# Radio-controlled tracked robot with arm and cargo tray

## Who needs it and why
A university robotics lab wants a machine of its own for its mechatronics course and open days. Students drive it, repair it and measure its joints. It must be running by next term.

## What it must do
- Drive by radio on tracks, at 0.15 m/s or more on a level floor.
- Raise the front of its tracks by at least 60 mm on command, to set them on a low step.
- Pick up objects of up to 100 g and 70 mm width from the floor, up to 400 mm ahead of its tracks, and lay them in its own tray. The arm has five driven axes and a gripper.
- Carry 1 kg in the tray, including one item of 150 x 100 x 35 mm, under a cover that the operator closes by radio.
- Send the operator a live picture from the arm.
- Drive for 30 minutes on a charge.

## Limits
- At most 10 kg with its transmitter, so that one person can carry it.
- Footprint at most 700 x 350 mm with the cover shut and the arm folded over the tray, for the lab's shelf.
- Used indoors on dry floors.
- Batteries are charged in place, from the lab's chargers with XT60 and XT30 leads.

## Safety
- One stop button on the machine cuts the power to every drive. It and its seat take a push of 150 N.
- All drives stop within 1 s when the radio signal is lost.

## Volume and cost
- One machine a year.
- Parts and outside work at most €8,000.
- Processes and suppliers are open.

The designer's answer:

## What the brief puts on the tracks

At the limits, 10 kg of robot and 1.1 kg of load weigh 109 N. If the belts grip with a friction of 1, each side pulls 54 N. On a 40-tooth T5 pulley (pitch radius 31.8 mm) that is 1.7 N m. A 36 mm planetary motor gives 3 N m and, unloaded, 60 rpm, and one turn moves the belt 200 mm.

The harder demand is to have both a front that rises and an arm that reaches ahead of it.

## Where to split the machine

| Choice | Taken | Alternative | Why it loses |
|---|---|---|---|
| Raising the front | Chassis hinged in the middle, arm on the front half | Rigid body with swinging tracks ahead | With those tracks level, the arm stands about 295 mm behind their front. It must then reach 695 mm to pick up at 400. |
| Driving four belts | Two rear motors; double pulleys on the hinge axis pass the drive on | Two more motors in the nose | 0.8 kg more on the end that must be lifted |
| Holding the hinge | Self-locking worm motor | Spur gearmotor with brake | One more part, and power to release it |
| Arm joints above the turntable | Hobby servos | Worm motors with encoders | The smallest considered weighs 158 g against 65 g without a brake, and the price aim favours servos; for shoulder and elbow both have to be compared again with brakes |

The double pulleys keep the belt lengths constant as the chassis folds. They put the front belts outside the rear ones, so the width is 2 x 150.5 = 301 mm over the pulleys, and 307 over the screws of the front rollers.

## Standing on the rear belts

With its nose up, the robot stands on two belts 260 mm between axles, so its weight must lie behind the hinge. The track motors and steel pulleys therefore sit on the rear axle, and the drive pack under the tray. Floor and deck are windowed.

At 18 degrees the nose axle rises 260 x sin 18° = 80 mm. With the arm to the side, the load in hand and the cover open, I estimate the centre of mass at least 22 mm behind the hinge as the nose leaves the ground. With the cover shut it is 12 mm. Both figures are without the arm's brakes. The robot weighs 7.2 kg without its transmitter, and the shoulder is then 220 mm ahead of the hinge, so 7.2 x 12 / 220 = 0.39 kg of brakes there would use up the smaller one. The nose may therefore be lifted only with the arm turned 90 degrees or more from ahead; the controller must enforce this.

## Belts that load no gearbox

Each belt run is set to 80 N, so the axle carries 160 N, while the gearbox allows about 60. A steel flange on the motor therefore has a hollow stub axle for the pulley's bearings: 160 N x 17 mm / 475 mm³ = 6 MPa. A hub on the motor shaft passes only torque. Jack screws at the rear and eccentric axles at the nose slacken and tension the belts.

## A hinge that closes its own force

A 16-tooth pinion walks round a sector of a 64-tooth gear on the hinge beam. At 20 N m peak the tooth force is 20 / 0.040 = 500 N. Both cheeks of the gear case close in an eye round the beam, so this force returns to the beam and the motor gives only torque.

## An arm that leans towards its work

The deck is level with the nose up 18 degrees, and leans forward by as much when all tracks are down. The shoulder then stands 144 mm above the floor and 13 mm behind the tracks' front. With links of 270 and 165 mm and a hand of about 177, the reach is about 600 mm at the elbow's limit. On the floor that is √(600² − 144²) − 13, about 570 mm ahead.

Link masses are estimates: upper arm 0.23 kg, forearm 0.26, hand 0.17.

| Axis | Needed, N m | Rated, N m |
|---|---|---|
| Track | 1.7 | 3 |
| Chassis hinge | 3.8 kg x 9.81 x 0.20 m = 7.5 | 3.5 x 4, less loss = 12.6 |
| Turntable, swinging uphill | 0.32 kg m x 9.81 x sin 18° = 1.0 | 0.7 x 3, less loss = 1.9 |
| Shoulder | 0.27 kg m x 9.81 = 2.7 | 4, geared 2:1 |
| Elbow | 0.095 kg m x 9.81 = 0.9 | 1.05 |
| Wrist pitch | 0.029 kg m x 9.81 = 0.3 | 1.05 |
| Wrist roll | 0.27 kg x 9.81 x 0.03 m = 0.08 | 0.3 |
| Camera tilt | 0.018 kg x 9.81 x 0.05 m = 0.01 | 0.3 |
| Cover | 0.38 kg x 9.81 x 0.128 m = 0.5 | 1.05 |

The gripper's 0.57 N m, shared by two fingers 95 mm long, gives 3 N each. Holding 1 N with a friction of 0.5 takes 1 N each.

A four-point ring bearing carries the turret. Elbow and wrist have a servo horn on one side and a bushed pivot on the other.

## One machine, so no tooling

| Pieces | Material | Process |
|---|---|---|
| Rear plates, deck, disc, arm plates | 6061-T6 | laser, drill |
| Front plates, spine, cheeks, tray, cover, yoke, fingers | 5052-H32 | laser; folded except the cover |
| Floor | 7075-T6 | laser |
| Pack cradle | steel DC01 | laser, fold |
| Hinge beam, square bars | 6061-T6 | saw, drill, tap |
| Drive pulleys, flanges, hubs, hinge axles, hinge pinion | steel C45 | turn; pulleys and pinion hobbed, hubs and pinion broached |
| Idling pulleys, rollers, case bushes | acetal | turn; pulleys hobbed, case bushes broached |
| Hinge sector, shoulder spool, finger gears | 7075-T6 | blank cut or turned, hob |
| Turntable gear and pinion | 6061-T6, brass | turn, hob |
| Turret housing, gear guard | PA12 | powder printing |

Folded aluminium pieces are 5052, which takes the bends. Flat ones are mostly 6061. The floor carries the stop button on a tongue 34 mm wide, 30 mm beyond its root: 150 x 30 / (34 x 2²/6) = 199 MPa, and more at the inner corner. That is too near the yield of 6061, about 275, so it is 7075, at about 500, for as long as the button sits there.

Motors, servos, belts, bearings, packs, switches, radio and camera are bought.

## Power and leads across the joints

A 12 V, 3 Ah pack feeds tracks, hinge, turntable and, through a converter, the cover. Four lithium cells on the turret feed the arm, so only control leads cross the turntable, through a slip ring. Chassis leads hang in a bend at the hinge. Servo leads run up the left upright, with a loop at each joint. The stop button's two contacts drop one relay in each supply.

The track drivers are set to a limit of 2 A. There they warm by 2² x 0.27 x 36 = 39 K, and the motors still give their rated 3 N m; at 3.5 A it would be 3.5² x 0.27 x 36 = 119 K.

## Assembly and service

1. Slide the gear case on to the hinge beam, then close the rear frame round it with plates, bars and tray.
2. Lower the front frame on.
3. On each side, pin the hinge axle, fit pulleys and slack belts, tension them, lock, and add the drive hub. Only then screw the spine to the front bars.
4. Add deck, turret and arm, then lay the leads while moving each joint.

Four screws let the drive pack down with its cradle. Belts come off sideways.

## Check against the brief

- **Speed 0.15 m/s:** 0.20 unloaded; to be tested under load.
- **Front up 60 mm:** 80 mm at 18 degrees; balance to be worked out again with the arm's brakes and their ballast, and tested.
- **Five axes:** met.
- **Pick-up:** met by calculation, about 570 mm ahead, 91 mm opening and 100 g; laying things in the tray is to be tested.
- **Tray:** met for size, with about 125 x 213 x 44 mm free under the cover; 1 kg to be tested.
- **Live picture:** camera on the forearm; to be tested.
- **30 minutes:** 3 Ah / (2 x 2 A) = 45 minutes at rated current; to be tested.
- **10 kg:** estimated 7.5 kg with transmitter, before the arm's brakes and their ballast; to be weighed.
- **Footprint:** met, about 600 x 307 mm.
- **Charging in place:** met, by the XT60 plug on the tray's shelf and the XT30 socket on the cells.
- **Stop button:** it is wired to cut every drive, to be tested; the push of 150 N is missed with the nose up, when about 30 N can rock the robot; the present seat's strength is met by calculation, since even twice the 199 MPa at the inner corner stays under 500, the new one's is open, the button's own is to be tested.
- **Radio loss:** the receiver has a failsafe; the time depends on the controller and is to be tested.
- **€8,000:** not costed, which has to be done before release. Hobby servos, laser-cut sheet, bar stock and printed covers serve it.
- **Running by next term:** not shown; suppliers' delivery times and the time for the changes below, the controller's program, assembly and tests have to be added up.
- **Measuring the joints:** the hinge has an angle sensor and the turntable an encoder. The servos report no angle, so the lab must be asked whether those joints need sensors too.

Weaknesses, all still open:

- The servos have no brakes, so the arm sinks at an emergency stop. Shoulder and elbow need brakes that close without power and hold more than 2.7 and 0.9 N m; they weigh on the nose, and the elbow's on the shoulder too, so the rear frame needs ballast against them, and balance and shoulder torque have to be worked out again. Brakes and ballast have 10 - 7.5 = 2.5 kg between them.
- With the nose up, about 30 N on the stop button can rock the robot on to its front tracks. The button must move to the rear frame, clear of the cover and inside the area the rear belts stand on, where a push down tips nothing. The shut cover lies over that frame from 15 to 230 mm behind the hinge, so the button's place has to be worked out together with the cover, a seat for 150 N and a lead across the hinge.
- The elbow has little in reserve, 0.9 of 1.05 N m on estimated masses. Forearm and hand must be weighed; if they bring it above 1.05, it needs a stronger servo.
- The belly is only 11 mm above the ground, so a step may ground it after the front is up. The lab must be asked whether the whole robot has to climb the step; if so, the pack cradle and the side plates' lower edges, which are level with it, must sit higher, and the tray with them.
- The cover may swing only with the nose at 32 degrees or less. The hinge reaches 45, so the controller must block the cover above 32, and hold the nose at 32 or less until the cover is fully open or shut.

Not yet in the model that follows:

- Button behind the hinge, brakes in the arm, ballast against them: all three hold up its release.

design.py (build123d, millimetres) builds the pieces and their assembly, and ends with product, the parts list, where each made piece names the folder of its shop programs. Its other words: bodies: what moves as one, the first standing still; joins: how the copies of a body hold; joints: a tree, each at 0 in the pose drawn; flexible: thin and springy; couples: gears, screws, belts and cables; cables: drawn only; order: each copy with the way it comes from, and how far; show: about six seconds of the product at work; beside: lies by the product; carries: the load of its use; yearly: how many are made in a year; spec: the ratings, loads, sizes and flows of such a product; drives: what moves each axis; tools: tool points with their payload; tolerances: datums, sizes and fits that matter, by piece. Part 1 of 4:

FILE: design.py
"""A radio-controlled tracked robot with a hinged chassis, a five-axis arm and a cargo tray.

The front is -x, the left side -y, and the chassis hinge stands over the origin.
"""

import functools
import math
from collections import defaultdict
from contextlib import contextmanager

from build123d import *


# ---------------------------------------------------------------- sizes

TILT = 18  # nose up
YAW = 25  # arm to the left
LEAN = 2  # upper arm forward
DROOP = 38  # forearm below level
HAND_UP = 6
ROLL = 27
SPREAD, FINGERS_SHUT = 40, 32.6  # each finger, from the hand's axis, and its way from there until the pads meet
FLAP_UP = 42

# Stock and screws
PLATE, SHEET, THIN = 3, 2, 1.5
BEND_R = {PLATE: 4, SHEET: 2, THIN: 1.5}
BAR, FRONT_BAR = 10, 12  # square cross bars; the front ones carry the hinge drive
EDGE = 0.4  # chamfer of turned pieces
EDGE_BREAK = 0.3  # of the side plates' and the tray's cut edges
PITCH = {2: 0.4, 3: 0.5, 4: 0.7}
CLEAR = {2: 2.2, 3: 3.4, 4: 4.5}
SINK_D = 6.72  # ISO 10642 M3
END_THREAD = 10  # depth of the tapped ends of bars, posts and axles
PIN_D, PIN_L = 3, 20  # spring pin ISO 8752
DOWEL_D, DOWEL_L = 3, 8  # dowel ISO 2338
D_PLAY, D_PILOT, D_MOUTH = 0.1, 6, 9  # the D-shaped bore that takes a gear motor's shaft: play, the hole that is broached, and its lead-in

# Tracks: T5 belts, 720 long, on pulleys of 40 teeth
SPAN = 260
AXLE_Z = 35
BELT_PITCH, BELT_W, PULLEY_TEETH = 5, 16, 40
PITCH_R = BELT_PITCH * PULLEY_TEETH / (2 * math.pi)
BELT_LAND, BELT_TOOTH, BELT_BACK = 0.38, 1.2, 1.7
CLEAT_PITCH, CLEAT_L = 20, 8  # tread
RIB_W, RIB_R = 4, 28.3  # guide rib inside the belt
GROOVE_W, GROOVE_D = 5, 55  # its groove in the pulleys
PULLEY_D, PULLEY_W, PULLEY_GAP = 62.85, 17, 1  # ISO 17396 T5, 40 teeth
PULLEY_CUT = dict(module=1.5, teeth=PULLEY_TEETH, backlash=0.4, shift=1)  # topped to size, it leaves a T5 groove: 3 wide at the rim, 50 degrees, 1.8 deep
RECESS_D, RECESS = 44, 4
PULLEY_IN = 115.5  # inner face of the rear pulleys
PULLEY_OUT = PULLEY_IN + 2 * PULLEY_W + PULLEY_GAP
REAR_BELT_Y, FRONT_BELT_Y = PULLEY_IN + PULLEY_W / 2, PULLEY_OUT - PULLEY_W / 2
BALL_BORE, BALL_D, BALL_W = 8, 22, 7  # bearing 608
BALL_SEAT = BALL_D - 0.09  # a press fit in acetal; the axle holds both rings against the web
NOSE_BALL_D, NOSE_BALL_W = 16, 5  # bearing 688
NOSE_BALL_SEAT = NOSE_BALL_D - 0.08
POCKET_D, POCKETS = 11, (39, 8)  # lighten the idling pulleys from their inner faces: circle and count
SLIM_BORE, SLIM_D, SLIM_W = 17, 26, 5  # bearing 6803; two of them carry a drive pulley on its motor's flange
SLIM_WEB = (24, 1)  # shoulder between their outer rings: bore and width
CIRCLIP = dict(groove=16.2, slot=1.1, edge=1.3, t=1, lug=3.8, back=2.3, eye=1.7, wide=3.4, gap=3.3)  # DIN 471 17 x 1
FLANGE_D, FLANGE_T, FLANGE_NECK, FLANGE_BORE = 46, 5, 19, 14  # a track motor's flange and its hollow stub axle
FLANGE_FLAT, FLANGE_FLATS, FLANGE_TURN = 18, (45, 0, -45), 135  # its flats face the jack screw, the tray and the wall bar: distance, angles, and its turn as fitted
CLAMP_PCD, CLAMP_SLOT, KEY_HOLE = 37, 4.4, 5  # its screws in the side plate, and the holes in the pulley for their key
DRIVE_RECESS, DRIVE_DISC, DRIVE_SLEEVE, DRIVE_PCD = 3, 2, (13.4, 23), 36  # the hub between a motor's shaft and its pulley
WEB_BORE = 19  # shoulder for the outer rings
PULLEY_HUB = 5
AXLE_END = PULLEY_OUT - RECESS + 0.1
ROLLER_D, ROLLER_GROOVE_D, ROLLER_PLAY = 40, 35, 0.2
ROLLER_DROP = PITCH_R - BELT_LAND - BELT_TOOTH - ROLLER_D / 2 - 0.03
REAR_ROLLER_X = SPAN / 2
FRONT_ROLLER_U = (SPAN / 3, 2 * SPAN / 3)
SLACKEN, TAKE_UP = 5, 1  # a motor's flange slides in, to loop the belt on, and a jack screw pushes it out, to 80 N a run
JACK_Y, JACK_Z, JACK_L = 104, 32, 25
JACK_BLOCK, JACK_SCREW_Z = (13, 36), (17, 26)  # its block under the rear tray bar, from and to, and the screws that hold this
THROW, THROW_SET, TOMMY_D = 3.5, 65, 4  # a nose axle is an eccentric that does the same: throw, angle as set, hole for the bar that turns it

# Rear section
REAR_IN = 107  # inner faces of the side plates
RIM = 56  # their top, over the axles
KEEL = 24  # their bottom, under the axles
REAR_CORNER = 268
LID_REST_X, FLAP_SHUT = 150, 178  # humps on the rim carry the shut flap clear of the rails
BEAM, BEAM_SCREWS, AXLE_D, AXLE_SEAT, HINGE_JOURNAL = 20, 14, 10, 20, 12  # hinge beam and stub axles
TRAY_Z, TRAY_FRONT, TRAY_LIP, TRAY_HALF = 46.5, 58, 18, 106.5
TRAY_X, BAR_PITCH = 172, 102
TRAY_SCREW_Y, TRAY_CLIP_X = 80, 191
SHELF_X, SHELF_Y, SHELF_CLIP = 14, (26, 76), (49, -42)  # the lip runs on forward as a shelf, on each side of the hinge gear
FLAP_LEAD_AT, GROMMET_HOLE = (206, 66), 9
PACK, PACK_X = (88, 116, 23), 192  # the drive pack lies under the tray, as far back as the track motors let it
CRADLE_Z, CRADLE_PLAY = AXLE_Z - KEEL, 0.5  # its cradle is a belly pan, flush with the side plates' keels
CRADLE_RAMP, CRADLE_EAR_Y, CRADLE_SCREW_Y, CRADLE_LUG = 60, (34, 54), 44, 16  # its front ramp and ears, and the width of its side lugs
CRADLE_STOP, CRADLE_STOP_L = (3, 13), 12  # two tabs behind the pack: from and to up the wall, and length
CRADLE_HEEL, CRADLE_TAIL = 268, ((45, 18), (45, 12))  # its tail curls up round the motors: start, then angles and lengths
PACK_PAD, PACK_PAD_AT = (40, 30, 15), (172, 41)  # foam that presses the pack down
SOCKET, SOCKET_HOLES, SOCKET_XY = (16, 8.5), 25, (36, 51)  # XT60 panel socket, on the right shelf
WIRE_Y, PACK_LEAD_Y = 62, 9  # the track motors' wires and the pack's leads under the front tray bar
CLIP = dict(d=6, w=10, t=1.2, hole=4.4, screw=11, end=16)  # P-clip
FLAP_X, FLAP_Z = 250, 84
WALL_SLOPE, WALL_OFF, WALL_TOP, WALL_BAR = 45, 18.5, 4, -6  # the tray's rear wall, from the flap's axis
FLAP_L, FLAP_W, FLAP_START, FLAP_OFF = 215, 220, 20, 8
FITTING_Y, FITTING_END, FITTING_W = 25, 60, 12
FITTING_SCREWS, FITTING_SCREW_OUT = (28, 52), 7
BRACKET_SCREW_Y, BRACKET_RIGHT = (2.5, 12), 23

# Front section
FRONT_IN = 111
RAIL_SLOPE, RAIL_TOP, RAIL_W = 8, 61, 28
RAIL_FRONT, RAIL_REAR, FRONT_TAIL = -277, 5, 26
RAIL_FOLD_END, RAIL_RELIEF = -20, 2.5  # from here on the rail is free, and passes inside the rear plate
RAIL_CLIP = (-2, 94)
NOSE_BAR = (35, 20, 240)
NOSE_SCREW_X, NOSE_SCREW_Y = (-268, -252), 97
HINGE_BUSH_D, HINGE_FLOAT = 16, 0.3
FLOOR_Z, FLOOR_LEFT, FLOOR_RIGHT, FLOOR_FRONT, FLOOR_REAR = 101, -84, 60, -243, -98
FLOOR_NOSE = 48  # half its width ahead of the front bar
FLOOR_WINDOW, FLOOR_WINDOW_X = (112, 66), -179  # airs the main board and keeps weight off the nose
FRONT_BAR_X = (-200, -110)
FRONT_BAR_SCREWS = ((-2.7, -2.7), (2.7, 2.7))  # countersunk, so that they locate the bars
POST_Y, POST_D, POST_L = 52, 8, 70
POSTS = [(x, s * POST_Y) for x in FRONT_BAR_X for s in (-1, 1)]
STOP_AT = (-68, -68)
SWITCH_XY, SWITCH_TONGUE = (-80, 70), 12  # main switch
CONVERTER_AT, CONVERTER, CONVERTER_HOLES = (-155, -68), (56, 30, 28), 66
BOARD_T, BOARD_CORNER, SPACER_L = 1.6, 2, 5
MAIN_BOARD_X, MAIN_BOARD, MAIN_HOLES = -195, (90, 90), (80, 80)

# Hinge drive
SECTOR_CUT = dict(module=1.25, teeth=64, backlash=0.15, shift=-0.3)
HINGE_PINION_CUT = dict(module=1.25, teeth=16, backlash=0.12, shift=0.3)
SECTOR_T, SECTOR_GAPS, SECTOR_SCREW = 12, (16, 30), 5
SECTOR_JAW, SECTOR_CHIN = 6, (-15, -19)  # with the nose right up, its flank is level with the front plates' keels
PINION_ANGLE = 127
HINGE_RANGE = (-20 - TILT, 45 - TILT)
HINGE_MOTOR_DIP = 4  # the motor's can points forward, under the floor
SPINE_Y, SPINE_SCREW_Y = -13, (3, 17)
STOP_R, STOP_ANGLE, STOP_PIN, OVERRUN = 22, 135, (6, 18), 3  # a pin in the sector meets the ends of a slot in the spine just past the range
CASE_ARC, CASE_EYE, CASE_R = (48, 192), 16, 48  # spine and pinion plate are the cheeks of a gear case: from and to, inner and outer radius
CASE_RING = 21  # outer radius of each cheek's eye, which closes round the hinge beam and so holds the pinion in mesh
CASE_FLANGE, CASE_FLOAT, CASE_PLAY = 36, 0.2, 0.1  # the bushes that the eyes turn on: flange, room on each side of it, and play in the eye
BEAM_PLAY = 0.2  # of the sector and these bushes on the square beam
GUARD_GAP, GUARD_WALL, GUARD_POSTS, GUARD_POST_HOLE = 1.6, 2, (49.5, (65, 174)), 8.4  # its rim, on two of its posts
TOP_POST, PINION_POST_L = (-54, 63.5), 20
PINION_JOURNAL, PINION_BUSH, PINION_COLLAR, PINION_FLOAT = 14, 16, 17, 0.2
PINION_FACE, PINION_END, HINGE_LIFT = 14, 17.5, 1.1  # its teeth, its far end from the middle, and its near end over the motor's face
SENSOR, SENSOR_HOLES, SENSOR_MAGNET, LONG_SPACER_L = (20, 20, 10), 32, 8, 15
LIMIT_R, MAGNET_D, MAGNET_HOLE = 31, 6, 6.1

# Turntable
TABLE_X = -170
DECK_Z = FLOOR_Z + SHEET + POST_L
DISC_D, DISC_GAP, DECK_REAR = 134, 3, 78
DISC_TOP = DECK_Z + PLATE + DISC_GAP + PLATE
DECK_SLOT_R, DECK_SLOT_W, DECK_SLOTS = 54, 16, ((50, 48), (142, 76), (262, 48))  # start and sweep; they keep weight off the nose
DISC_WINDOW = (24, 38)  # under the arm board
TAIL_W, TAIL_END = 24, 162
RECEIVER_X, RECEIVER, RECEIVER_HOLES = 122, (36, 20, 12), 43
RING_BORE, RING_D, RING_W = 50, 66, 8  # four-point bearing
HOUSING_D, HOUSING_LIP, HOUSING_PCD, DECK_BORE = 84, 2, 75, 62
RING_NIP = 0.1  # the ring stands proud of its housing, so that the deck clamps it
HUB_BORE, HUB_COLLAR, HUB_PILOT, HUB_PCD, HUB_SEAT = 26, 54, 32, 40, 6
TABLE_CUT = dict(module=1, teeth=75, backlash=0.1)
TABLE_PINION_CUT = dict(module=1, teeth=25, backlash=0.08)
TABLE_GEAR_T, TABLE_BOSS, TABLE_RECESS, TABLE_SET, TABLE_LIFT = 6, 4, 48, 4.5, 1.5
HANGER_L, HANGERS = 25, [(x, y) for x in (42, 68) for y in (-27, 27)]
TABLE_JOURNAL, TABLE_BUSH = 8, 10  # the pinion's upper end runs in the deck
HOME_R, HOME_ANGLE = 30.5, 35
SLIP_RING = dict(d=12.4, l=17, flange=(24, 2.4), pcd=18, rotor=(5, 5))

# Turret
SHOULDER_AHEAD, SHOULDER_UP = 64, 44
SPOOL_CUT = dict(module=1, teeth=48, backlash=0.08)
SERVO_PINION_CUT = dict(module=1, teeth=24, backlash=0.08)
SPOOL_FACE, SPOOL_COLLAR, SPOOL_D, SPOOL_PCD, SPOOL_BUSH = 10, 20, 16, 10, 18
SERVO_PINION_Z = (12, 22)  # its teeth, over the servo's seat
SPOOL_HOLE, SPOOL_HOLES = 9, (31, 8)  # lighten its gear: circle and count
SPOOL_GAP = 1.2  # from cheek to collar: a bush's flange and the end float
CHEEK_IN, CHEEK_HALF, FOOT_OUT, FOOT_X = 18.5, 15, 40, (-50, 17)
FOOT_SCREWS = [(-44, 34), (12, 34)]
COVER_WALL = 2
COVER_FRONT, COVER_BACK = (-44, 21, 48.5, 62), (14, 68, 35, 65)  # from, to, half width, height
COVER_RIB = (48, 51, 1.5)  # a rib runs round it: from, to and how far it stands out
COVER_TABS = [(x, s * y) for x, y in ((-14, 54), (32, 40.5)) for s in (-1, 1)]
CELL_D, CELL_L, CELLS_X, CELLS_SCREW_Y = 14.3, 50, 41, 14
CELL_LEAD_AT, LEAD_HOLE = (2, 0), 12  # passes a plug
ARM_BOARD_X, ARM_BOARD, ARM_HOLES = 41.5, (45, 62), (34, 52)

# Arm
UPPER_ARM, FOREARM = 270, 165
UPRIGHT_IN, UPRIGHT_FOOT, UPRIGHT_HEAD, UPRIGHT_NECK = 30, 13, 18, 205
UPPER_RODS, UPPER_ROD_D = (129, 189), 5
CLIPS = (100, 204)
CHANNEL = (2.6, 13, 5.2)  # of a clip: from, to and height; it takes six leads in two stacks
TIE_AT, TIE_W, TIE_T = 250, 3.6, 1
FORE_IN, FORE_HALF, FORE_TAIL, FORE_TIP = 16, 15, 40, 20
FORE_RODS, FORE_ROD_D = (32, -78, -116), 6
ROD_THREAD = 8
PIVOT_D, PIVOT_BUSH, CLINCH_HOLE = 6, 8, 4.2
CAMERA_PIVOT, CAMERA_AT, CAMERA, CAMERA_SCREW = (14, 34), (-40, 29), (18, 22, 22), 5
YOKE_HALF, ROLL_AHEAD, ROLL_SCREW_Y = 12, 40, 20
ROLL_JOURNAL, ROLL_BUSH, ROLL_FLANGE, ROLL_FLOAT = 18, 20, 26, 0.2  # the hand's bearing in the yoke
PALM_AHEAD, PALM_OFF, PALM_LEG = 76, 16, 30
FINGER_CUT = dict(module=1, teeth=26, backlash=0.12)
GRIPPER_PINION_CUT = dict(module=1, teeth=13, backlash=0.12)
GRIPPER_PINION_ANGLE = 107  # about the left finger's pivot, from straight ahead
FINGER_GEAR_T, FINGER_PIN_D, FINGER_EYE, FINGER_NECK = 4, 5, 6.5, 15
FINGER_TAB, FINGER_OUT, FINGER_W, FINGER_RISE, FORK_AT, PRONG_W = 9, 7, 24, 14, 48, 5
FINGER_STRAIGHT, PRONG_BENDS = 56, ((35, 28), (15, 23))  # angle, then length
PAD_T, PAD_FACE, PAD_WEDGE = 2, 26, 31  # the pads line the curl, and their wedges stand parallel at an opening of 40

# Hobby servos: case length, width, over and under the ears' seat, axis from the end, ears, horn
SERVO = dict(l=40.4, w=20, up=10, down=26.7, axis=10.1, ears=54.5, holes=(49.5, 10), hole=4.4, collar=(13, 1.6), spline=5.9, horn=(20, 3.5, 16.5), pcd=14, screw=3, eye=6.5)
MINI = dict(l=22.8, w=12.2, up=6.8, down=15.9, axis=6.1, ears=32.3, holes=(27.8, 0), hole=2.2, collar=(11.6, 4), spline=4.8, horn=(15, 3, 15), pcd=11, screw=2, eye=4.5)
EAR_T, SPLINE_THREAD = 2.5, 7
HORN_TOP, MINI_TOP = SERVO["horn"][2], MINI["horn"][2]

# Gear motors
TRACK_MOTOR = dict(d=36, gear=39.5, can=57, boss=22, rise=2.5, pcd=28, shaft=8, flat=7, out=20, cut=15, deep=7, tags=12)
HINGE_MOTOR = dict(box=(58, 40, 33), end=18, can=(31.5, 52), cap=0, shaft=8, flat=7, out=15, cut=12, boss=13, holes=((-35, 13), 15), screw=4, deep=6)
TABLE_MOTOR = dict(box=(46, 32, 25), end=14.5, can=(24.4, 31), cap=9, shaft=6, flat=5.5, out=14, cut=11, boss=10, holes=((-25, 8), 9), screw=3, deep=5)

# Where the plugs stand on the two boards
MAIN_PLUGS = {
    "left track": (38, -28), "hinge motor": (38, -16.5), "flap servo": (39, -5), "home switch": (39, 8), "pack": (39, 28),
    "stop button": (27, -39), "converter": (11, -38), "turntable motor": (-7, -39), "arm link": (-13, -8),
    "right track": (29, 38), "receiver": (3, 39), "angle sensor": (-9, 39), "limit switch": (-21, 39),
}
ARM_PLUGS = {
    "cells": (-17, -2), "arm link": (-17, 9.6), "relay coil": (-17, 18.6), "shoulder": (6, 26.5), "elbow": (0, -26),
    "wrist pitch": (8.8, -26), "wrist roll": (-15, -18), "gripper": (-6, -18), "camera tilt": (3, -18), "camera": (14, -18),
}

# Hand transmitter
TRANSMITTER, TRANSMITTER_AT = (34, 100, 166), (-226, -261)


def polar(r, angle):
    return r * math.cos(math.radians(angle)), r * math.sin(math.radians(angle))


def spun(x, y, angle):
    """The point x, y turned anticlockwise about the origin."""
    c, s = polar(1, angle)
    return x * c - y * s, x * s + y * c


def ring(pcd, count=4, first=45):
    return [polar(pcd / 2, first + 360 * k / count) for k in range(count)]


def corners(w, h, x=0):
    return [(x + i * w / 2, j * h / 2) for i in (-1, 1) for j in (-1, 1)]


def tip_d(cut):
    return cut["module"] * (cut["teeth"] + 2 + 2 * cut.get("shift", 0))


def centres(a, b):
    return a["module"] * (a["teeth"] + b["teeth"]) / 2


def ear_holes(servo, x=0, y=0, way=1):
    """The ear holes of a servo whose axis is at x, y; way = -1 turns its long end to +x."""
    along, across = servo["holes"]
    middle = servo["axis"] - servo["l"] / 2
    return sorted({(x + way * (middle + i * along / 2), y + j * across / 2) for i in (-1, 1) for j in (-1, 1)})


def motor_holes(motor):
    along, across = motor["holes"]
    return [(x, s * across) for x in along for s in (-1, 1)]


def bend_out(t):
    """From the start of a right-angled bend to the outside of its flange."""
    return BEND_R[t] + t


# Places that follow from the sizes
BAR_Z = TRAY_Z - BAR / 2
REAR_BAR_X = (TRAY_X - BAR_PITCH / 2, TRAY_X + BAR_PITCH / 2)
WALL_BAR_AT = tuple(a + b for a, b in zip((FLAP_X, FLAP_Z), spun(WALL_BAR, -WALL_OFF - THIN - BAR / 2, WALL_SLOPE)))
REAR_BAR_ENDS = [(x, BAR_Z - AXLE_Z) for x in REAR_BAR_X] + [(WALL_BAR_AT[0], WALL_BAR_AT[1] - AXLE_Z)]
FRONT_BAR_ENDS = [spun(x + u, FLOOR_Z - FRONT_BAR / 2 - AXLE_Z + v, RAIL_SLOPE) for x in FRONT_BAR_X for u, v in FRONT_BAR_SCREWS]
NOSE_AXLE_AT = spun(polar(THROW, THROW_SET)[0] - SPAN, polar(THROW, THROW_SET)[1], RAIL_SLOPE - TILT)  # its screw
FRONT_ROLLERS_AT = [spun(-u, -ROLLER_DROP, RAIL_SLOPE - TILT) for u in FRONT_ROLLER_U]
PINION_AT = polar(centres(SECTOR_CUT, HINGE_PINION_CUT), PINION_ANGLE)
PINION_POSTS = [polar(GUARD_POSTS[0], angle) for angle in GUARD_POSTS[1]] + [TOP_POST]
PINION_PLATE_Y = SPINE_Y + PLATE + PINION_POST_L
CASE_GAP = (PINION_POST_L - SECTOR_T) / 2  # from the sector to each cheek
PINION_SHOULDER = PINION_POST_L / 2 - 1 - PINION_FLOAT  # from the middle; it runs on a bush's flange
SENSOR_ANGLE = PINION_ANGLE - 90
SENSOR_SCREWS = [(PINION_AT[0] + x, PINION_AT[1] + y) for x, y in ring(SENSOR_HOLES, 2, SENSOR_ANGLE)]
STOP_PIN_AT = polar(STOP_R, STOP_ANGLE)
TRAY_SCREWS = corners(BAR_PITCH, 2 * TRAY_SCREW_Y) + ring(BAR_PITCH, 2, 0)
TRACK_SCREWS = ring(TRACK_MOTOR["pcd"], 4, 0)
FLANGE_SCREWS, CLAMP_SCREWS, DRIVE_SCREWS = ring(TRACK_MOTOR["pcd"]), ring(CLAMP_PCD, 4, 0)[1:], ring(DRIVE_PCD, 4, 0)
TRACK_MOTOR_Y = REAR_IN - FLANGE_T
SLIM_SPAN = 2 * SLIM_W + SLIM_WEB[1]
CIRCLIP_Z = PULLEY_IN + SLIM_SPAN - TRACK_MOTOR_Y  # along the flange
JACK_BLOCK_SCREWS = [(REAR_BAR_X[1], z - AXLE_Z) for z in JACK_SCREW_Z]
REAR_PLATE_SINKS = corners(BEAM_SCREWS, BEAM_SCREWS) + JACK_BLOCK_SCREWS
SHELF_Z = TRAY_Z + 2 * bend_out(THIN) + TRAY_LIP  # its top
LIMIT_AT = polar(LIMIT_R, PINION_ANGLE)
MAGNETS_AT = [polar(LIMIT_R, PINION_ANGLE - end) for end in HINGE_RANGE]
TABLE_CENTRES = centres(TABLE_CUT, TABLE_PINION_CUT)
HOME_AT = polar(HOME_R, HOME_ANGLE)
SHOULDER_SERVO_X = centres(SPOOL_CUT, SERVO_PINION_CUT) - SHOULDER_AHEAD
SPOOL_DOWELS, SPOOL_SCREWS = ring(SPOOL_PCD, 2, 0), ring(SPOOL_PCD, 2, 90)
YOKE_L = ROLL_AHEAD + LONG_SPACER_L + SHEET
ROLL_SCREWS = ring(2 * ROLL_SCREW_Y, 2, 0)
PALM_SEAT = YOKE_L + 1 + ROLL_FLOAT / 2  # ahead of the wrist's axis, beyond a thrust washer
FINGER_Y = centres(FINGER_CUT, FINGER_CUT) / 2
GRIPPER_CENTRES = centres(FINGER_CUT, GRIPPER_PINION_CUT)
GRIPPER_AT = tuple(a + b for a, b in zip((0, FINGER_Y), polar(GRIPPER_CENTRES, 180 - GRIPPER_PINION_ANGLE)))  # on the palm
TAIL_Y = (DISC_D - TAIL_W) / 2
RECEIVER_SCREWS = [(RECEIVER_X + s * RECEIVER_HOLES / 2, TAIL_Y) for s in (-1, 1)]
CONVERTER_SCREWS = [(CONVERTER_AT[0] + s * CONVERTER_HOLES / 2, CONVERTER_AT[1]) for s in (-1, 1)]
DISC_SCREWS = [(x, s * y) for x, y in FOOT_SCREWS for s in (-1, 1)] + COVER_TABS + corners(*ARM_HOLES, ARM_BOARD_X)

# Turned pieces: outside and bore as steps (diameter, length), from z = 0 up
TURNED = {
    "motor_flange": ([(FLANGE_D, FLANGE_T), (FLANGE_NECK, PULLEY_IN - REAR_IN), (SLIM_BORE - 0.01, SLIM_SPAN + CIRCLIP["slot"] + CIRCLIP["edge"])],
                     [(TRACK_MOTOR["boss"], TRACK_MOTOR["rise"] + 0.3), (FLANGE_BORE, CIRCLIP_Z + CIRCLIP["slot"] + CIRCLIP["edge"] - TRACK_MOTOR["rise"] - 0.3)]),
    "drive_pulley": ([(PULLEY_D, PULLEY_W)], [(SLIM_D - 0.016, SLIM_W), SLIM_WEB, (SLIM_D - 0.016, SLIM_W), (SLIM_D + 2, PULLEY_W - SLIM_SPAN - DRIVE_RECESS), (RECESS_D, DRIVE_RECESS)]),
    "drive_hub": ([DRIVE_SLEEVE, (RECESS_D - 0.4, DRIVE_DISC)], [(D_MOUTH, 1), (D_PILOT, TRACK_MOTOR["cut"]), (D_MOUTH, DRIVE_SLEEVE[1] + DRIVE_DISC - TRACK_MOTOR["cut"] - 1)]),
    "double_pulley": ([(PULLEY_D, PULLEY_OUT - PULLEY_IN)], [(BALL_SEAT, BALL_W), (WEB_BORE, PULLEY_OUT - PULLEY_IN - 2 * BALL_W - RECESS), (BALL_SEAT, BALL_W), (RECESS_D, RECESS)]),
    "nose_pulley": ([(24, PULLEY_HUB), (PULLEY_D, PULLEY_W)], [(NOSE_BALL_SEAT, NOSE_BALL_W), (14, PULLEY_HUB + PULLEY_W - 2 * NOSE_BALL_W - RECESS), (NOSE_BALL_SEAT, NOSE_BALL_W), (RECESS_D, RECESS)]),
    "roller": ([(ROLLER_D, BELT_W)], [(8, BELT_W)]),
    "hinge_axle": ([(AXLE_D - 0.03, PLATE + AXLE_SEAT), (HINGE_JOURNAL - 0.06, PULLEY_IN - REAR_IN - PLATE), (BALL_BORE, AXLE_END - PULLEY_IN)], []),
    "hinge_bush": ([(20, FRONT_IN - REAR_IN - PLATE - HINGE_FLOAT), (HINGE_BUSH_D + 0.05, PLATE + 0.5)], [(HINGE_JOURNAL, FRONT_IN - REAR_IN - HINGE_FLOAT + 0.5)]),
    "nose_axle": ([(18, PULLEY_OUT - PULLEY_W - PULLEY_HUB - FRONT_IN - PLATE - 1.5), (10, 1.5), (BALL_BORE, PULLEY_HUB + PULLEY_W - RECESS + 0.1)], []),
    "rear_roller_axle": ([(14, REAR_BELT_Y - BELT_W / 2 - ROLLER_PLAY - REAR_IN - PLATE), (7.9, BELT_W + 2 * ROLLER_PLAY)], []),
    "front_roller_axle": ([(14, FRONT_BELT_Y - BELT_W / 2 - ROLLER_PLAY - FRONT_IN - PLATE), (7.9, BELT_W + 2 * ROLLER_PLAY)], []),
    "hinge_pinion": ([(PINION_JOURNAL - 0.05, -SPINE_Y - HINGE_LIFT - PINION_SHOULDER), (PINION_COLLAR, PINION_SHOULDER - PINION_FACE / 2), (tip_d(HINGE_PINION_CUT), PINION_FACE),
                      (PINION_COLLAR, PINION_SHOULDER - PINION_FACE / 2), (PINION_JOURNAL - 0.05, PINION_END - PINION_SHOULDER)],
                     [(D_MOUTH, 2.2), (D_PILOT, HINGE_MOTOR["cut"]), (SENSOR_MAGNET + 0.2, PINION_END - SPINE_Y - HINGE_LIFT - HINGE_MOTOR["cut"] - 2.2)]),
    "case_bush": ([(CASE_FLANGE, CASE_GAP - 2 * CASE_FLOAT), (2 * CASE_EYE - CASE_PLAY, PLATE + 2 * CASE_FLOAT)], [(BEAM - 1, CASE_GAP + PLATE)]),
    "deck_post": ([(POST_D, POST_L)], []),
    "bearing_housing": ([(HOUSING_D, HOUSING_LIP + RING_W - RING_NIP)], [(DECK_BORE, HOUSING_LIP), (RING_D, RING_W - RING_NIP)]),
    "turntable_hub": ([(RING_BORE, HUB_SEAT), (HUB_COLLAR, PLATE + DISC_GAP), (HUB_PILOT - 0.2, PLATE - 0.2)], [(HUB_BORE, HUB_SEAT + 2 * PLATE + DISC_GAP - 0.2)]),
    "turntable_gear": ([(tip_d(TABLE_CUT), TABLE_GEAR_T), (HUB_COLLAR, TABLE_BOSS), (RING_BORE - 0.05, RING_W - HUB_SEAT - 0.2)], [(TABLE_RECESS, TABLE_GEAR_T), (HUB_BORE, TABLE_BOSS + RING_W - HUB_SEAT - 0.2)]),
    "turntable_pinion": ([(16, 7.5), (tip_d(TABLE_PINION_CUT), 8), (12, 9.5), (TABLE_JOURNAL - 0.05, 5.5)], [(TABLE_MOTOR["shaft"], 30.5)]),
    "shoulder_spool": ([(SPOOL_D - 0.05, UPRIGHT_IN - CHEEK_IN + SPOOL_GAP), (SPOOL_COLLAR, CHEEK_IN - SPOOL_GAP - SPOOL_FACE / 2), (tip_d(SPOOL_CUT), SPOOL_FACE), (SPOOL_COLLAR, CHEEK_IN - SPOOL_GAP - SPOOL_FACE / 2), (SPOOL_D - 0.05, UPRIGHT_IN - CHEEK_IN + SPOOL_GAP)], []),
    "upper_arm_rod": ([(UPPER_ROD_D, 2 * UPRIGHT_IN)], []),
    "forearm_rod": ([(FORE_ROD_D, 2 * FORE_IN)], []),
    "arm_sleeve": ([(PIVOT_D - 0.05, UPRIGHT_IN + PLATE + 1.2 - FORE_IN - SHEET)], [(3.2, UPRIGHT_IN + PLATE + 1.2 - FORE_IN - SHEET)]),
    "flap_sleeve": ([(PIVOT_D - 0.05, FITTING_Y + SHEET + 1.2 - BRACKET_RIGHT)], [(3.2, FITTING_Y + SHEET + 1.2 - BRACKET_RIGHT)]),
    "roll_hub": ([(ROLL_FLANGE, 2 - ROLL_FLOAT / 2), (ROLL_JOURNAL - 0.05, SHEET + 2 + ROLL_FLOAT)], [(MINI["horn"][0] + 0.1, MINI["horn"][1]), (6, PALM_SEAT - ROLL_AHEAD - MINI_TOP)]),
    "finger_gear": ([(tip_d(FINGER_CUT), FINGER_GEAR_T)], [(FINGER_PIN_D, FINGER_GEAR_T)]),
    "finger_pin": ([(9, MINI_TOP - 0.1), (FINGER_PIN_D - 0.06, FINGER_GEAR_T + 0.2)], []),
}
# Their tapped ends: (thread, depth) at z = 0 and at the top
TAPPED_ENDS = {
    "hinge_axle": (None, (4, END_THREAD)),
    "nose_axle": (None, (4, END_THREAD)),
    "rear_roller_axle": ((4, 6), (4, 6)),
    "front_roller_axle": ((4, END_THREAD), (4, END_THREAD)),
    "deck_post": ((4, END_THREAD), (4, END_THREAD)),
    "upper_arm_rod": ((3, ROD_THREAD), (3, ROD_THREAD)),
    "forearm_rod": ((3, ROD_THREAD), (3, ROD_THREAD)),
    "finger_pin": ((3, 6), (3, 7)),
}


def length_of(name):
    return sum(length for _, length in TURNED[name][0])


def edge_of(name):
    """Small pieces take a smaller chamfer."""
    return EDGE if min(d for d, _ in TURNED[name][0]) > 7 else EDGE / 2


def teeth_span(name):
    """Where the widest step of a turned piece begins and ends."""
    steps = TURNED[name][0]
    k = steps.index(max(steps))
    start = sum(length for _, length in steps[:k])
    return start, start + steps[k][1]


def groove_places(name):
    start, end = teeth_span(name)
    return sorted({start + PULLEY_W / 2, end - PULLEY_W / 2})


# ---------------------------------------------------------------- sketches and features

def outline(*points):
    """A polygon; a third number rounds that corner."""
    with BuildSketch() as sketch:
        Polygon(*[p[:2] for p in points], align=None)
        for x, y, *radius in points:
            if radius:
                fillet(sketch.vertices().sort_by_distance((x, y, 0))[0], radius[0])
    return sketch.sketch


def circles(d, points):
    with BuildSketch() as sketch:
        with Locations(*points):
            Circle(d / 2)
    return sketch.sketch


def servo_seat(servo, x=0, y=0, way=1, hole=None):
    """Window and ear holes for a hobby servo; the standard one has a notch that passes its lead."""
    with BuildSketch() as sketch:
        with Locations((x + way * (servo["axis"] - servo["l"] / 2), y)):
            Rectangle(servo["l"] + 0.5, servo["w"] + 0.5)
        if servo is SERVO:
            with Locations((x + way * servo["axis"], y)):
                RectangleRounded(4.5, 5, 1)
        with Locations(*ear_holes(servo, x, y, way)):
            Circle((hole or CLEAR[servo["screw"]]) / 2)
    return sketch.sketch


def horn_holes(servo, x=0, y=0):
    """Four screws, and an eye that clears the screw in the spline."""
    with BuildSketch() as sketch:
        with Locations((x, y)):
            Circle(servo["eye"] / 2)
            with Locations(*ring(servo["pcd"])):
                Circle(CLEAR[servo["screw"]] / 2)
    return sketch.sketch


def flat_of(motor):
    return motor["flat"] - motor["shaft"] / 2


def d_bore(motor):
    """The bore for a gear motor's shaft; its flat looks along +x."""
    d = motor["shaft"] + D_PLAY
    with BuildSketch() as sketch:
        Circle(d / 2)
        with Locations((flat_of(motor) + D_PLAY / 2 + d / 2, 0)):
            Rectangle(d, d, mode=Mode.SUBTRACT)
    return sketch.sketch


def bent(plane, way, reach, spans, angle, t):
    """A bend of sheet t at the edge that lies reach from the plane's origin in the direction way.

    Gives the bend's section, its axis and the flange's plane, whose y leads on from the bend.
    """
    edge = plane.location * Rot(0, 0, way - 90) * Pos(0, reach, 0)
    lift = t + BEND_R[t] if angle > 0 else -BEND_R[t]
    with BuildSketch() as section:
        for a, b in spans:
            with Locations(((a + b) / 2, t / 2)):
                Rectangle(b - a, t)
    axis = Axis((0, 0, lift), (math.copysign(1, angle), 0, 0)).located(edge)
    return edge * Rot(90, 0, 0) * section.sketch, axis, Plane(edge * Pos(0, 0, lift) * Rot(angle, 0, 0) * Pos(0, 0, -lift))


def fold(plane, way, reach, spans, angle, t):
    """Adds that bend to the piece in hand, and gives the flange's plane."""
    section, axis, flange = bent(plane, way, reach, spans, angle, t)
    revolve(section, axis, abs(angle))
    return flange


def step_points(steps, edge, way):
    """A row of steps as points (r, z) with their outer corners chamfered; way is 1 outside and -1 in a bore."""
    points, z = [], 0
    for k, (d, length) in enumerate(steps):
        r = d / 2
        low = k == 0 or way * (d - steps[k - 1][0]) > 0
        high = k == len(steps) - 1 or way * (d - steps[k + 1][0]) > 0
        cut = min(edge, length / 4)
        points += [(r - way * cut, z), (r, z + cut)] if low else [(r, z)]
        z += length
        points += [(r, z - cut), (r - way * cut, z)] if high else [(r, z)]
    return points


def section(name):
    """Half the section of a turned piece."""
    outside, bore = TURNED[name]
    inner = step_points(bore, edge_of(name), -1) if bore else [(0, 0), (0, length_of(name))]
    return Plane.XZ * outline(*step_points(outside, edge_of(name), 1), *inner[::-1])


def band(inner_d, outer_d, z0, z1):
    """Half the section of a ring."""
    return Plane.XZ * outline((inner_d / 2, z0), (outer_d / 2, z0), (outer_d / 2, z1), (inner_d / 2, z1))


def drill_depth(thread, depth):
    return depth + 3 * PITCH[thread]


@functools.cache
def blind_hole(d, depth):
    """The room of a drilled hole, from z = 0 down."""
    with BuildPart() as room:
        revolve(Plane.XZ * outline((0, 0), (0, -depth - 0.3 * d), (d / 2, -depth), (d / 2, 0)), Axis.Z)
    return room.part


@functools.cache
def tapped_hole(thread, depth):
    """The room of a blind tapped hole, from z = 0 down."""
    with BuildPart() as room:
        add(blind_hole(thread - PITCH[thread], drill_depth(thread, depth)))
        extrude(circles(thread, [(0, 0)]), amount=-depth)
    return room.part


def tooth_gaps(module, teeth, backlash, shift=0, pressure_angle=20, only=None):
    """The gaps between involute teeth; a tooth points along +x."""
    pitch_r, alpha = module * teeth / 2, math.radians(pressure_angle)
    base, root, tip = pitch_r * math.cos(alpha), pitch_r - (1.25 - shift) * module, pitch_r + (1.1 + shift) * module
    half = (math.pi * module / 2 - 2 * shift * module * math.tan(alpha) + backlash) / (2 * pitch_r)

    def flank(r, side):
        a = math.acos(min(base / r, 1))
        return polar(r, side * math.degrees(half + math.tan(a) - a - math.tan(alpha) + alpha))

    start = max(base, root + 0.25 * module)
    with BuildSketch() as gap:
        with BuildLine():
            for side in (-1, 1):
                ThreePointArc(flank(start, side), flank((start + tip) / 2, side), flank(tip, side))
                Line(flank(start, side), (root, flank(start, side)[1] - side * 0.2 * module))
            Line((root, flank(start, -1)[1] + 0.2 * module), (root, flank(start, 1)[1] - 0.2 * module))
            ThreePointArc(flank(tip, -1), (tip, 0), flank(tip, 1))
        make_face()
    return Sketch([Rot(0, 0, (k + 0.5) * 360 / teeth) * gap.face() for k in only or range(teeth)])


def at(point, z_dir=(0, 0, 1), x_dir=None):
    return Plane(origin=point, x_dir=x_dir, z_dir=z_dir).location


def upright(x, y, z):
    """Stands a flat piece up: its x forward and back, its y up, its thickness to the left."""
    return Location((x, y, z), (90, 0, 0))


FLIP = Rot(180, 0, 0)


def plain_turned(name):
    """A turned piece with no feature but its steps and tapped ends."""
    with BuildPart() as piece:
        revolve(section(name), Axis.Z)
        for end, place in zip(TAPPED_ENDS.get(name, ()), (FLIP, Pos(0, 0, length_of(name)))):
            if end:
                with Locations(place):
                    add(tapped_hole(*end), mode=Mode.SUBTRACT)
    return piece.part


def toothed(name, cut, turn=0):
    """A turned blank, hobbed."""
    start, end = teeth_span(name)
    with BuildPart() as gear:
        revolve(section(name), Axis.Z)
        extrude(Location((0, 0, start), turn) * tooth_gaps(**cut), amount=end - start, mode=Mode.SUBTRACT)
    return gear.part


def mirrored(piece, about=Plane.XY):
    with BuildPart() as twin:
        mirror(piece, about=about)
    return twin.part


def cross_bar(size, half, holes, thread=4, screws=((0, 0),)):
    """Square bar along y with tapped holes in each end; holes: (diameter, y) across it."""
    with BuildPart() as bar:
        Box(size, 2 * half, size)
        with Locations(*[at((x, s * half, z), (0, s, 0)) for s in (-1, 1) for x, z in screws]):
            add(tapped_hole(thread, END_THREAD), mode=Mode.SUBTRACT)
        for d, y in holes:
            with Locations((0, y, 0)):
                Hole(d / 2)
    return bar.part


# ---------------------------------------------------------------- tracks

def pulley(name):
    """A groove lies on +x."""
    with BuildPart() as wheel:
        add(toothed(name, PULLEY_CUT, 180 / PULLEY_TEETH))
        for z in groove_places(name):
            revolve(band(GROOVE_D, PULLEY_D + 2, z - GROOVE_W / 2, z + GROOVE_W / 2), Axis.Z, mode=Mode.SUBTRACT)
    return wheel.part


def pocket_depth(name):
    start, end = teeth_span(name)
    return end - start - RECESS - 5


def idler(name):
    with BuildPart() as wheel:
        add(pulley(name))
        with Locations(*[Pos(x, y, teeth_span(name)[0]) * FLIP for x, y in ring(*POCKETS)]):
            add(blind_hole(POCKET_D, pocket_depth(name)), mode=Mode.SUBTRACT)
    return wheel.part


def make_motor_flange():
    """Centred on the track motor's boss and screwed to it for good. It slides in the side plate, and its stub axle takes the belt's whole pull."""
    with BuildPart() as flange:
        revolve(section("motor_flange"), Axis.Z)
        revolve(band(CIRCLIP["groove"], FLANGE_NECK, CIRCLIP_Z, CIRCLIP_Z + CIRCLIP["slot"]), Axis.Z, mode=Mode.SUBTRACT)
        with Locations(*[Rot(0, 0, angle) * Pos(FLANGE_FLAT, 0, 0) for angle in FLANGE_FLATS]):
            Box(FLANGE_D, FLANGE_D, FLANGE_T, align=(Align.MIN, Align.CENTER, Align.MIN), mode=Mode.SUBTRACT)
        extrude(circles(4, CLAMP_SCREWS), amount=FLANGE_T, mode=Mode.SUBTRACT)
        with Locations(*[(x, y, FLANGE_T) for x, y in FLANGE_SCREWS]):
            CounterSinkHole(CLEAR[3] / 2, SINK_D / 2, counter_sink_angle=90)
    return flange.part


def make_drive_pulley():
    """Steel. A key reaches the flange's screws through four holes, to lock them once the belt is tight."""
    with BuildPart() as wheel:
        add(pulley("drive_pulley"))
        extrude(circles(KEY_HOLE, ring(CLAMP_PCD)), amount=PULLEY_W, mode=Mode.SUBTRACT)
        with Locations(*[(x, y, PULLEY_W - DRIVE_RECESS) for x, y in DRIVE_SCREWS]):
            add(tapped_hole(3, 6), mode=Mode.SUBTRACT)
    return wheel.part


def make_drive_hub():
    """Reaches through the stub axle to the flat on the motor's shaft. It is screwed to the pulley last, where the shaft centres it, and so passes only torque."""
    with BuildPart() as hub:
        revolve(section("drive_hub"), Axis.Z)
        extrude(d_bore(TRACK_MOTOR), amount=length_of("drive_hub"), mode=Mode.SUBTRACT)
        extrude(circles(CLEAR[3], DRIVE_SCREWS), amount=length_of("drive_hub"), mode=Mode.SUBTRACT)
    return hub.part


def make_jack_block():
    """Square bar along y, which is upright as fitted; its top face lies on the side plate."""
    middle = sum(JACK_BLOCK) / 2
    with BuildPart() as block:
        Box(BAR, JACK_BLOCK[1] - JACK_BLOCK[0], BAR)
        extrude(Plane.YZ * circles(4, [(JACK_Z - middle, JACK_Y - REAR_IN + BAR / 2)]), amount=BAR, both=True, mode=Mode.SUBTRACT)
        with Locations(*[(0, z - middle) for z in JACK_SCREW_Z]):
            Hole(3 / 2)
    return block.part


def make_double_pulley():
    return idler("double_pulley")


def make_nose_pulley():
    return idler("nose_pulley")


def make_roller():
    with BuildPart() as roller:
        revolve(section("roller"), Axis.Z)
        revolve(band(ROLLER_GROOVE_D, ROLLER_D + 2, (BELT_W - GROOVE_W) / 2, (BELT_W + GROOVE_W) / 2), Axis.Z, mode=Mode.SUBTRACT)
    return roller.part


AXLE_PIN = 6  # from the axle's inner end


def make_hinge_axle():
    """Its journal's shoulder stops on the rear plate, and a pin through the beam keeps it there."""
    with BuildPart() as axle:
        add(plain_turned("hinge_axle"))
        extrude(Plane.YZ * circles(PIN_D, [(0, AXLE_PIN)]), amount=AXLE_D, both=True, mode=Mode.SUBTRACT)
    return axle.part


def make_hinge_bush():
    return plain_turned("hinge_bush")


TOMMY_Z, TOMMY_DEPTH = 6, 7  # its hole points at the nose axle's centre, opposite the screw


def make_nose_axle():
    """It is screwed on off its centre: a bar in the radial hole turns it to tension the belt, and holds it while the screw is locked."""
    with BuildPart() as axle:
        add(plain_turned("nose_axle"))
        with Locations(Pos(THROW, 0) * FLIP):
            add(tapped_hole(4, ROD_THREAD), mode=Mode.SUBTRACT)
        with Locations(at((-TURNED["nose_axle"][0][0][0] / 2, 0, TOMMY_Z), (-1, 0, 0))):
            add(blind_hole(TOMMY_D, TOMMY_DEPTH), mode=Mode.SUBTRACT)
    return axle.part


def make_rear_roller_axle():
    return plain_turned("rear_roller_axle")


def make_front_roller_axle():
    return plain_turned("front_roller_axle")


# ---------------------------------------------------------------- rear section

def make_left_rear_plate():
    """Origin on the hinge axis; the outer face is on top. Its nose runs on behind the front plate, so that no gap opens between them."""
    tail, slide = SPAN + KEEL, SLACKEN + TAKE_UP
    rest = FLAP_Z - AXLE_Z + (FLAP_X - LID_REST_X) * math.tan(math.radians(180 - FLAP_SHUT)) + FLAP_OFF / polar(1, 180 - FLAP_SHUT)[0] - 0.2
    with BuildPart() as plate:
        extrude(outline((-KEEL, -KEEL, KEEL - 1), (tail, -KEEL, KEEL - 1), (tail, KEEL - 2, 12), (REAR_CORNER, 37, 3), (REAR_CORNER, RIM, 3),
                        (LID_REST_X + 12, RIM, 5), (LID_REST_X + 4, rest, 5), (LID_REST_X - 2, rest, 5), (LID_REST_X - 10, RIM, 5), (-KEEL, RIM, 14)), amount=PLATE)
        extrude(circles(AXLE_D, [(0, 0)]), amount=PLATE, mode=Mode.SUBTRACT)
        extrude(circles(CLEAR[4], REAR_BAR_ENDS + [(REAR_ROLLER_X, -ROLLER_DROP)]), amount=PLATE, mode=Mode.SUBTRACT)
        with BuildSketch(Pos(SPAN + TAKE_UP - slide / 2, 0)):
            SlotCenterToCenter(slide, FLANGE_NECK + 0.2)
            with Locations(*[spun(x, y, FLANGE_TURN) for x, y in CLAMP_SCREWS]):
                SlotCenterToCenter(slide, CLAMP_SLOT)
        extrude(amount=PLATE, mode=Mode.SUBTRACT)
        with Locations(*[(x, y, PLATE) for x, y in REAR_PLATE_SINKS]):
            CounterSinkHole(CLEAR[3] / 2, SINK_D / 2, counter_sink_angle=90)
    return plate.part


def make_right_rear_plate():
    return mirrored(make_left_rear_plate())


AXLE_PIN_Y = REAR_IN - AXLE_SEAT + AXLE_PIN
BEAM_HOLE, BEAM_HOLES = 14, [s * y for y in (20, 38, 56, 74) for s in (-1, 1)]  # lighten it

def make_hinge_beam():
    """Carries the stub axles and the sector."""
    with BuildPart() as beam:
        Box(BEAM, 2 * REAR_IN, BEAM)
        for s in (-1, 1):
            end = at((0, s * REAR_IN, 0), (0, s, 0), (1, 0, 0))
            with Locations(end):
                add(blind_hole(AXLE_D, AXLE_SEAT + 1), mode=Mode.SUBTRACT)
                with Locations(*corners(BEAM_SCREWS, BEAM_SCREWS)):
                    add(tapped_hole(3, ROD_THREAD), mode=Mode.SUBTRACT)
            extrude(circles(PIN_D, [(0, s * AXLE_PIN_Y)]), amount=BEAM, both=True, mode=Mode.SUBTRACT)
        extrude(Plane.YZ * circles(BEAM_HOLE, [(y, 0) for y in BEAM_HOLES]), amount=BEAM, both=True, mode=Mode.SUBTRACT)
        extrude(Plane.YZ * circles(CLEAR[4], [(0, s * SECTOR_SCREW) for s in (-1, 1)]), amount=BEAM, both=True, mode=Mode.SUBTRACT)
    return beam.part


def sector_blank():
    """Its jaws straddle the beam."""
    first, last = [(k + 0.5) * 360 / SECTOR_CUT["teeth"] for k in SECTOR_GAPS]
    r, jaw = tip_d(SECTOR_CUT) / 2, (BEAM + BEAM_PLAY) / 2
    with BuildPart() as sector:
        extrude(outline((SECTOR_JAW, r - 11, 8), polar(r, first), polar(2 * r, first), polar(2 * r, last), polar(r, last), (*SECTOR_CHIN, 10),
                        (SECTOR_JAW, SECTOR_CHIN[1], 3), (SECTOR_JAW, -jaw), (-BEAM / 2, -jaw), (-BEAM / 2, jaw), (SECTOR_JAW, jaw)), amount=SECTOR_T)
        extrude(circles(2 * r, [(0, 0)]), amount=SECTOR_T, mode=Mode.INTERSECT)
        extrude(circles(MAGNET_HOLE, MAGNETS_AT), amount=SECTOR_T, mode=Mode.SUBTRACT)
        extrude(circles(STOP_PIN[0], [STOP_PIN_AT]), amount=SECTOR_T, mode=Mode.SUBTRACT)
        with Locations(*[at((-BEAM / 2, s * SECTOR_SCREW, SECTOR_T / 2), (1, 0, 0)) for s in (-1, 1)]):
            add(tapped_hole(4, END_THREAD + 1), mode=Mode.SUBTRACT)
    return sector.part


def make_hinge_sector():
    with BuildPart() as sector:
        add(sector_blank())
        extrude(tooth_gaps(**SECTOR_CUT, only=range(SECTOR_GAPS[0], SECTOR_GAPS[1] + 1)), amount=SECTOR_T, mode=Mode.SUBTRACT)
    return sector.part


def make_case_bush():
    """It sits on the square beam beside the sector. A cheek of the gear case turns on it, and its flange keeps the two apart."""
    with BuildPart() as bush:
        revolve(section("case_bush"), Axis.Z)
        with BuildSketch():
            Rectangle(BEAM + BEAM_PLAY, BEAM + BEAM_PLAY)
        extrude(amount=length_of("case_bush"), mode=Mode.SUBTRACT)
    return bush.part


CRADLE_LUG_Y = WIRE_Y + CLIP["screw"]  # in the rear bar these holes take the cradle, in the front one the wires' clips
TRAY_BAR_HOLES = [(3, y) for y in (-TRAY_SCREW_Y, 0, TRAY_SCREW_Y)] + [(4, s * y) for y in (CRADLE_SCREW_Y, CRADLE_LUG_Y) for s in (-1, 1)] + [(4, PACK_LEAD_Y + CLIP["screw"])]
WALL_BAR_HOLES = [(3, y) for y in (-TRAY_SCREW_Y, *BRACKET_SCREW_Y, TRAY_SCREW_Y)]
FRONT_BAR_HOLES = [(CLEAR[4], -POST_Y), (CLEAR[4], POST_Y)] + [(4, y) for y in SPINE_SCREW_Y]


def make_tray_bar():
    return cross_bar(BAR, REAR_IN, TRAY_BAR_HOLES)


def make_wall_bar():
    return cross_bar(BAR, REAR_IN, WALL_BAR_HOLES)


def make_tray():
    """Origin under the floor, midway between its bars."""
    foot = (TRAY_Z + THIN - FLAP_Z) / polar(1, WALL_SLOPE)[1] + WALL_OFF / math.tan(math.radians(WALL_SLOPE))  # along the wall, from the flap's axis
    setback = BEND_R[THIN] * math.tan(math.radians(WALL_SLOPE / 2))
    front, rear = TRAY_FRONT + bend_out(THIN) - TRAY_X, FLAP_X + spun(foot, -WALL_OFF, WALL_SLOPE)[0] - setback - TRAY_X
    wall, w = WALL_TOP - foot - setback, TRAY_HALF
    with BuildPart() as tray:
        extrude(outline((front, -w), (rear, -w), (rear, w), (front, w)), amount=THIN)
        extrude(circles(CLEAR[3], TRAY_SCREWS + [(TRAY_CLIP_X - TRAY_X, 0)]), amount=THIN, mode=Mode.SUBTRACT)
        extrude(circles(GROMMET_HOLE, [(FLAP_LEAD_AT[0] - TRAY_X, FLAP_LEAD_AT[1])]), amount=THIN, mode=Mode.SUBTRACT)
        lip = fold(Plane.XY, 180, -front, [(-w, w)], 90, THIN)
        extrude(lip * outline((-w, 0), (w, 0), (w, TRAY_LIP, 3), (-w, TRAY_LIP, 3)), amount=THIN)
        shelves, root = [(-SHELF_Y[1], -SHELF_Y[0]), SHELF_Y], TRAY_FRONT - BEND_R[THIN]
        shelf = fold(lip, 90, TRAY_LIP, shelves, -90, THIN)
        for a, b in shelves:
            extrude(shelf * outline((a, 0), (b, 0), (b, root - SHELF_X, 4), (a, root - SHELF_X, 4)), amount=THIN)
        with BuildSketch(shelf):
            with Locations((SHELF_CLIP[1], root - SHELF_CLIP[0])):
                Circle(CLEAR[3] / 2)
            with Locations((SOCKET_XY[1], root - SOCKET_XY[0])):
                RectangleRounded(SOCKET[0] + 0.4, SOCKET[1] + 0.4, 0.5)
                with Locations(*ring(SOCKET_HOLES, 2, 0)):
                    Circle(CLEAR[3] / 2)
        extrude(amount=THIN, mode=Mode.SUBTRACT)
        slope = fold(Plane.XY, 0, rear, [(-w, w)], WALL_SLOPE, THIN)
        extrude(slope * outline((-w, 0), (w, 0), (w, wall, 2), (-w, wall, 2)), amount=THIN)
        extrude(slope * circles(CLEAR[3], [(-y, WALL_BAR - foot - setback) for _, y in WALL_BAR_HOLES]), amount=THIN, mode=Mode.SUBTRACT)
    return tray.part


def make_pack_cradle():
    """Steel; origin under the pack's middle. It hangs from both tray bars, and all of it lies inside the tracks' outline."""
    t, r, out = THIN, BEND_R[THIN], bend_out(THIN)
    front, heel, half = 2 - PACK[0] / 2, CRADLE_HEEL - PACK_X, PACK[1] / 2 + CRADLE_PLAY - r
    (c, s), height, (near, far) = polar(1, CRADLE_RAMP), TRAY_Z - BAR - CRADLE_Z, CRADLE_EAR_Y
    ramp = (height - t - (r + out) * (1 - c)) / s
    ear = PACK_X + front - (r + out) * s - ramp * c - REAR_BAR_X[0]
    wall, end, lug, lug_hole = height - 2 * out, PACK[0] / 2 + CRADLE_PLAY - r, REAR_BAR_X[1] - PACK_X, CRADLE_LUG_Y - half - out - r
    with BuildPart() as cradle:
        extrude(outline((front, -half), (heel, -half), (heel, half), (front, half)), amount=t)
        slope = fold(Plane.XY, 180, -front, [(-far, far)], CRADLE_RAMP, t)
        extrude(slope * outline((-far, 0), (far, 0), (far, ramp), (near, ramp), (near, ramp / 2, 4), (-near, ramp / 2, 4), (-near, ramp), (-far, ramp)), amount=t)
        ears = fold(slope, 90, ramp, [(-far, -near), (near, far)], -CRADLE_RAMP, t)
        for side in (-1, 1):
            extrude(ears * outline((side * near, 0), (side * far, 0), (side * far, ear + 6, 3), (side * near, ear + 6, 3)), amount=t)
            extrude(ears * circles(CLEAR[4], [(side * CRADLE_SCREW_Y, ear)]), amount=t, mode=Mode.SUBTRACT)
            x0, x1, a, b = [side * x for x in (front + 4, end, lug - CRADLE_LUG / 2, lug + CRADLE_LUG / 2)]
            flank = fold(Plane.XY, 90 * side, half, [sorted((x0, x1))], 90, t)
            extrude(flank * outline((x0, 0), (x1, 0), (x1, wall), (a, wall), (x0, wall / 2, 4)), amount=t)
            top = fold(flank, 90, wall, [sorted((a, b))], -90, t)
            extrude(top * outline((a, 0), (b, 0), (b, lug_hole + 6, 3), (a, lug_hole + 6, 3)), amount=t)
            extrude(top * circles(CLEAR[4], [(side * lug, lug_hole)]), amount=t, mode=Mode.SUBTRACT)
            a, b = sorted(-side * z for z in CRADLE_STOP)
            tab = fold(flank, 90 - 90 * side, end, [(a, b)], 90, t)
            extrude(tab * outline((a, 0), (b, 0), (b, CRADLE_STOP_L, 2), (a, CRADLE_STOP_L, 2)), amount=t)
        tail, way, reach = Plane.XY, 0, heel
        for angle, length in CRADLE_TAIL:
            tail = fold(tail, way, reach, [(-half, half)], angle, t)
            extrude(tail * outline((-half, 0), (half, 0), (half, length), (-half, length)), amount=t)
            way, reach = 90, length
    return cradle.part


FLAP_SERVO_Y = HORN_TOP - FITTING_Y


def make_flap_bracket():
    """Origin on the tray's wall, under the flap's axis; x runs up the slope."""
    low, high, h = -30, 7, WALL_OFF - bend_out(SHEET)
    left, right = FLAP_SERVO_Y + bend_out(SHEET), BRACKET_RIGHT - bend_out(SHEET)
    with BuildPart() as bracket:
        extrude(outline((low, left), (high, left), (high, right), (low, right)), amount=SHEET)
        extrude(circles(CLEAR[3], [(WALL_BAR, y) for y in BRACKET_SCREW_Y]), amount=SHEET, mode=Mode.SUBTRACT)
        cheek = fold(Plane.XY, 270, -left, [(-high, -low)], 90, SHEET)
        extrude(cheek * outline((-high, 0), (-low, 0), (41, 8, 3), (41, 2 * h, 4), (-19.5, 2 * h, 12), (-19.5, 5, 6)), amount=SHEET)
        extrude(cheek * servo_seat(SERVO, 0, h, -1), amount=SHEET, mode=Mode.SUBTRACT)
        lug = fold(Plane.XY, 90, right, [(low, high)], 90, SHEET)
        extrude(lug * outline((low, 0), (high, 0), (9, h + 9, 8), (-9, h + 9, 8)), amount=SHEET)
        extrude(lug * circles(CLINCH_HOLE, [(0, h)]), amount=SHEET, mode=Mode.SUBTRACT)
    return bracket.part


def flap_fitting(holes):
    """Origin on the flap's axis; x runs along the flap."""
    edge, boss = bend_out(SHEET) - FLAP_OFF, 11.5
    with BuildPart() as fitting:
        extrude(outline((-boss, -boss, 11), (12, -boss, 8), (FLAP_START, edge), (FITTING_END, edge), (FITTING_END, 7, 6), (-boss, boss + 1, 11)), amount=SHEET)
        extrude(holes, amount=SHEET, mode=Mode.SUBTRACT)
        foot = fold(Plane.XY, 270, -edge, [(-FITTING_END, -FLAP_START)], 90, SHEET)
        extrude(foot * outline((-FITTING_END, 0), (-FLAP_START, 0), (-FLAP_START, FITTING_W, 3), (-FITTING_END, FITTING_W, 3)), amount=SHEET)
        extrude(foot * circles(CLEAR[3], [(-x, FITTING_SCREW_OUT) for x in FITTING_SCREWS]), amount=SHEET, mode=Mode.SUBTRACT)
    return fitting.part


def make_left_flap_fitting():
    return flap_fitting(horn_holes(SERVO))


def make_right_flap_fitting():
    return mirrored(flap_fitting(circles(PIVOT_BUSH, [(0, 0)])))


FLAP_SCREWS = [(x, s * (FITTING_Y + bend_out(SHEET) + FITTING_SCREW_OUT)) for x in FITTING_SCREWS for s in (-1, 1)]


def make_flap():
    with BuildPart() as flap:
        with BuildSketch():
            with Locations((FLAP_START + FLAP_L / 2, 0)):
                RectangleRounded(FLAP_L, FLAP_W, 2)
        extrude(amount=PLATE)
        extrude(circles(CLEAR[3], FLAP_SCREWS), amount=PLATE, mode=Mode.SUBTRACT)
    return flap.part
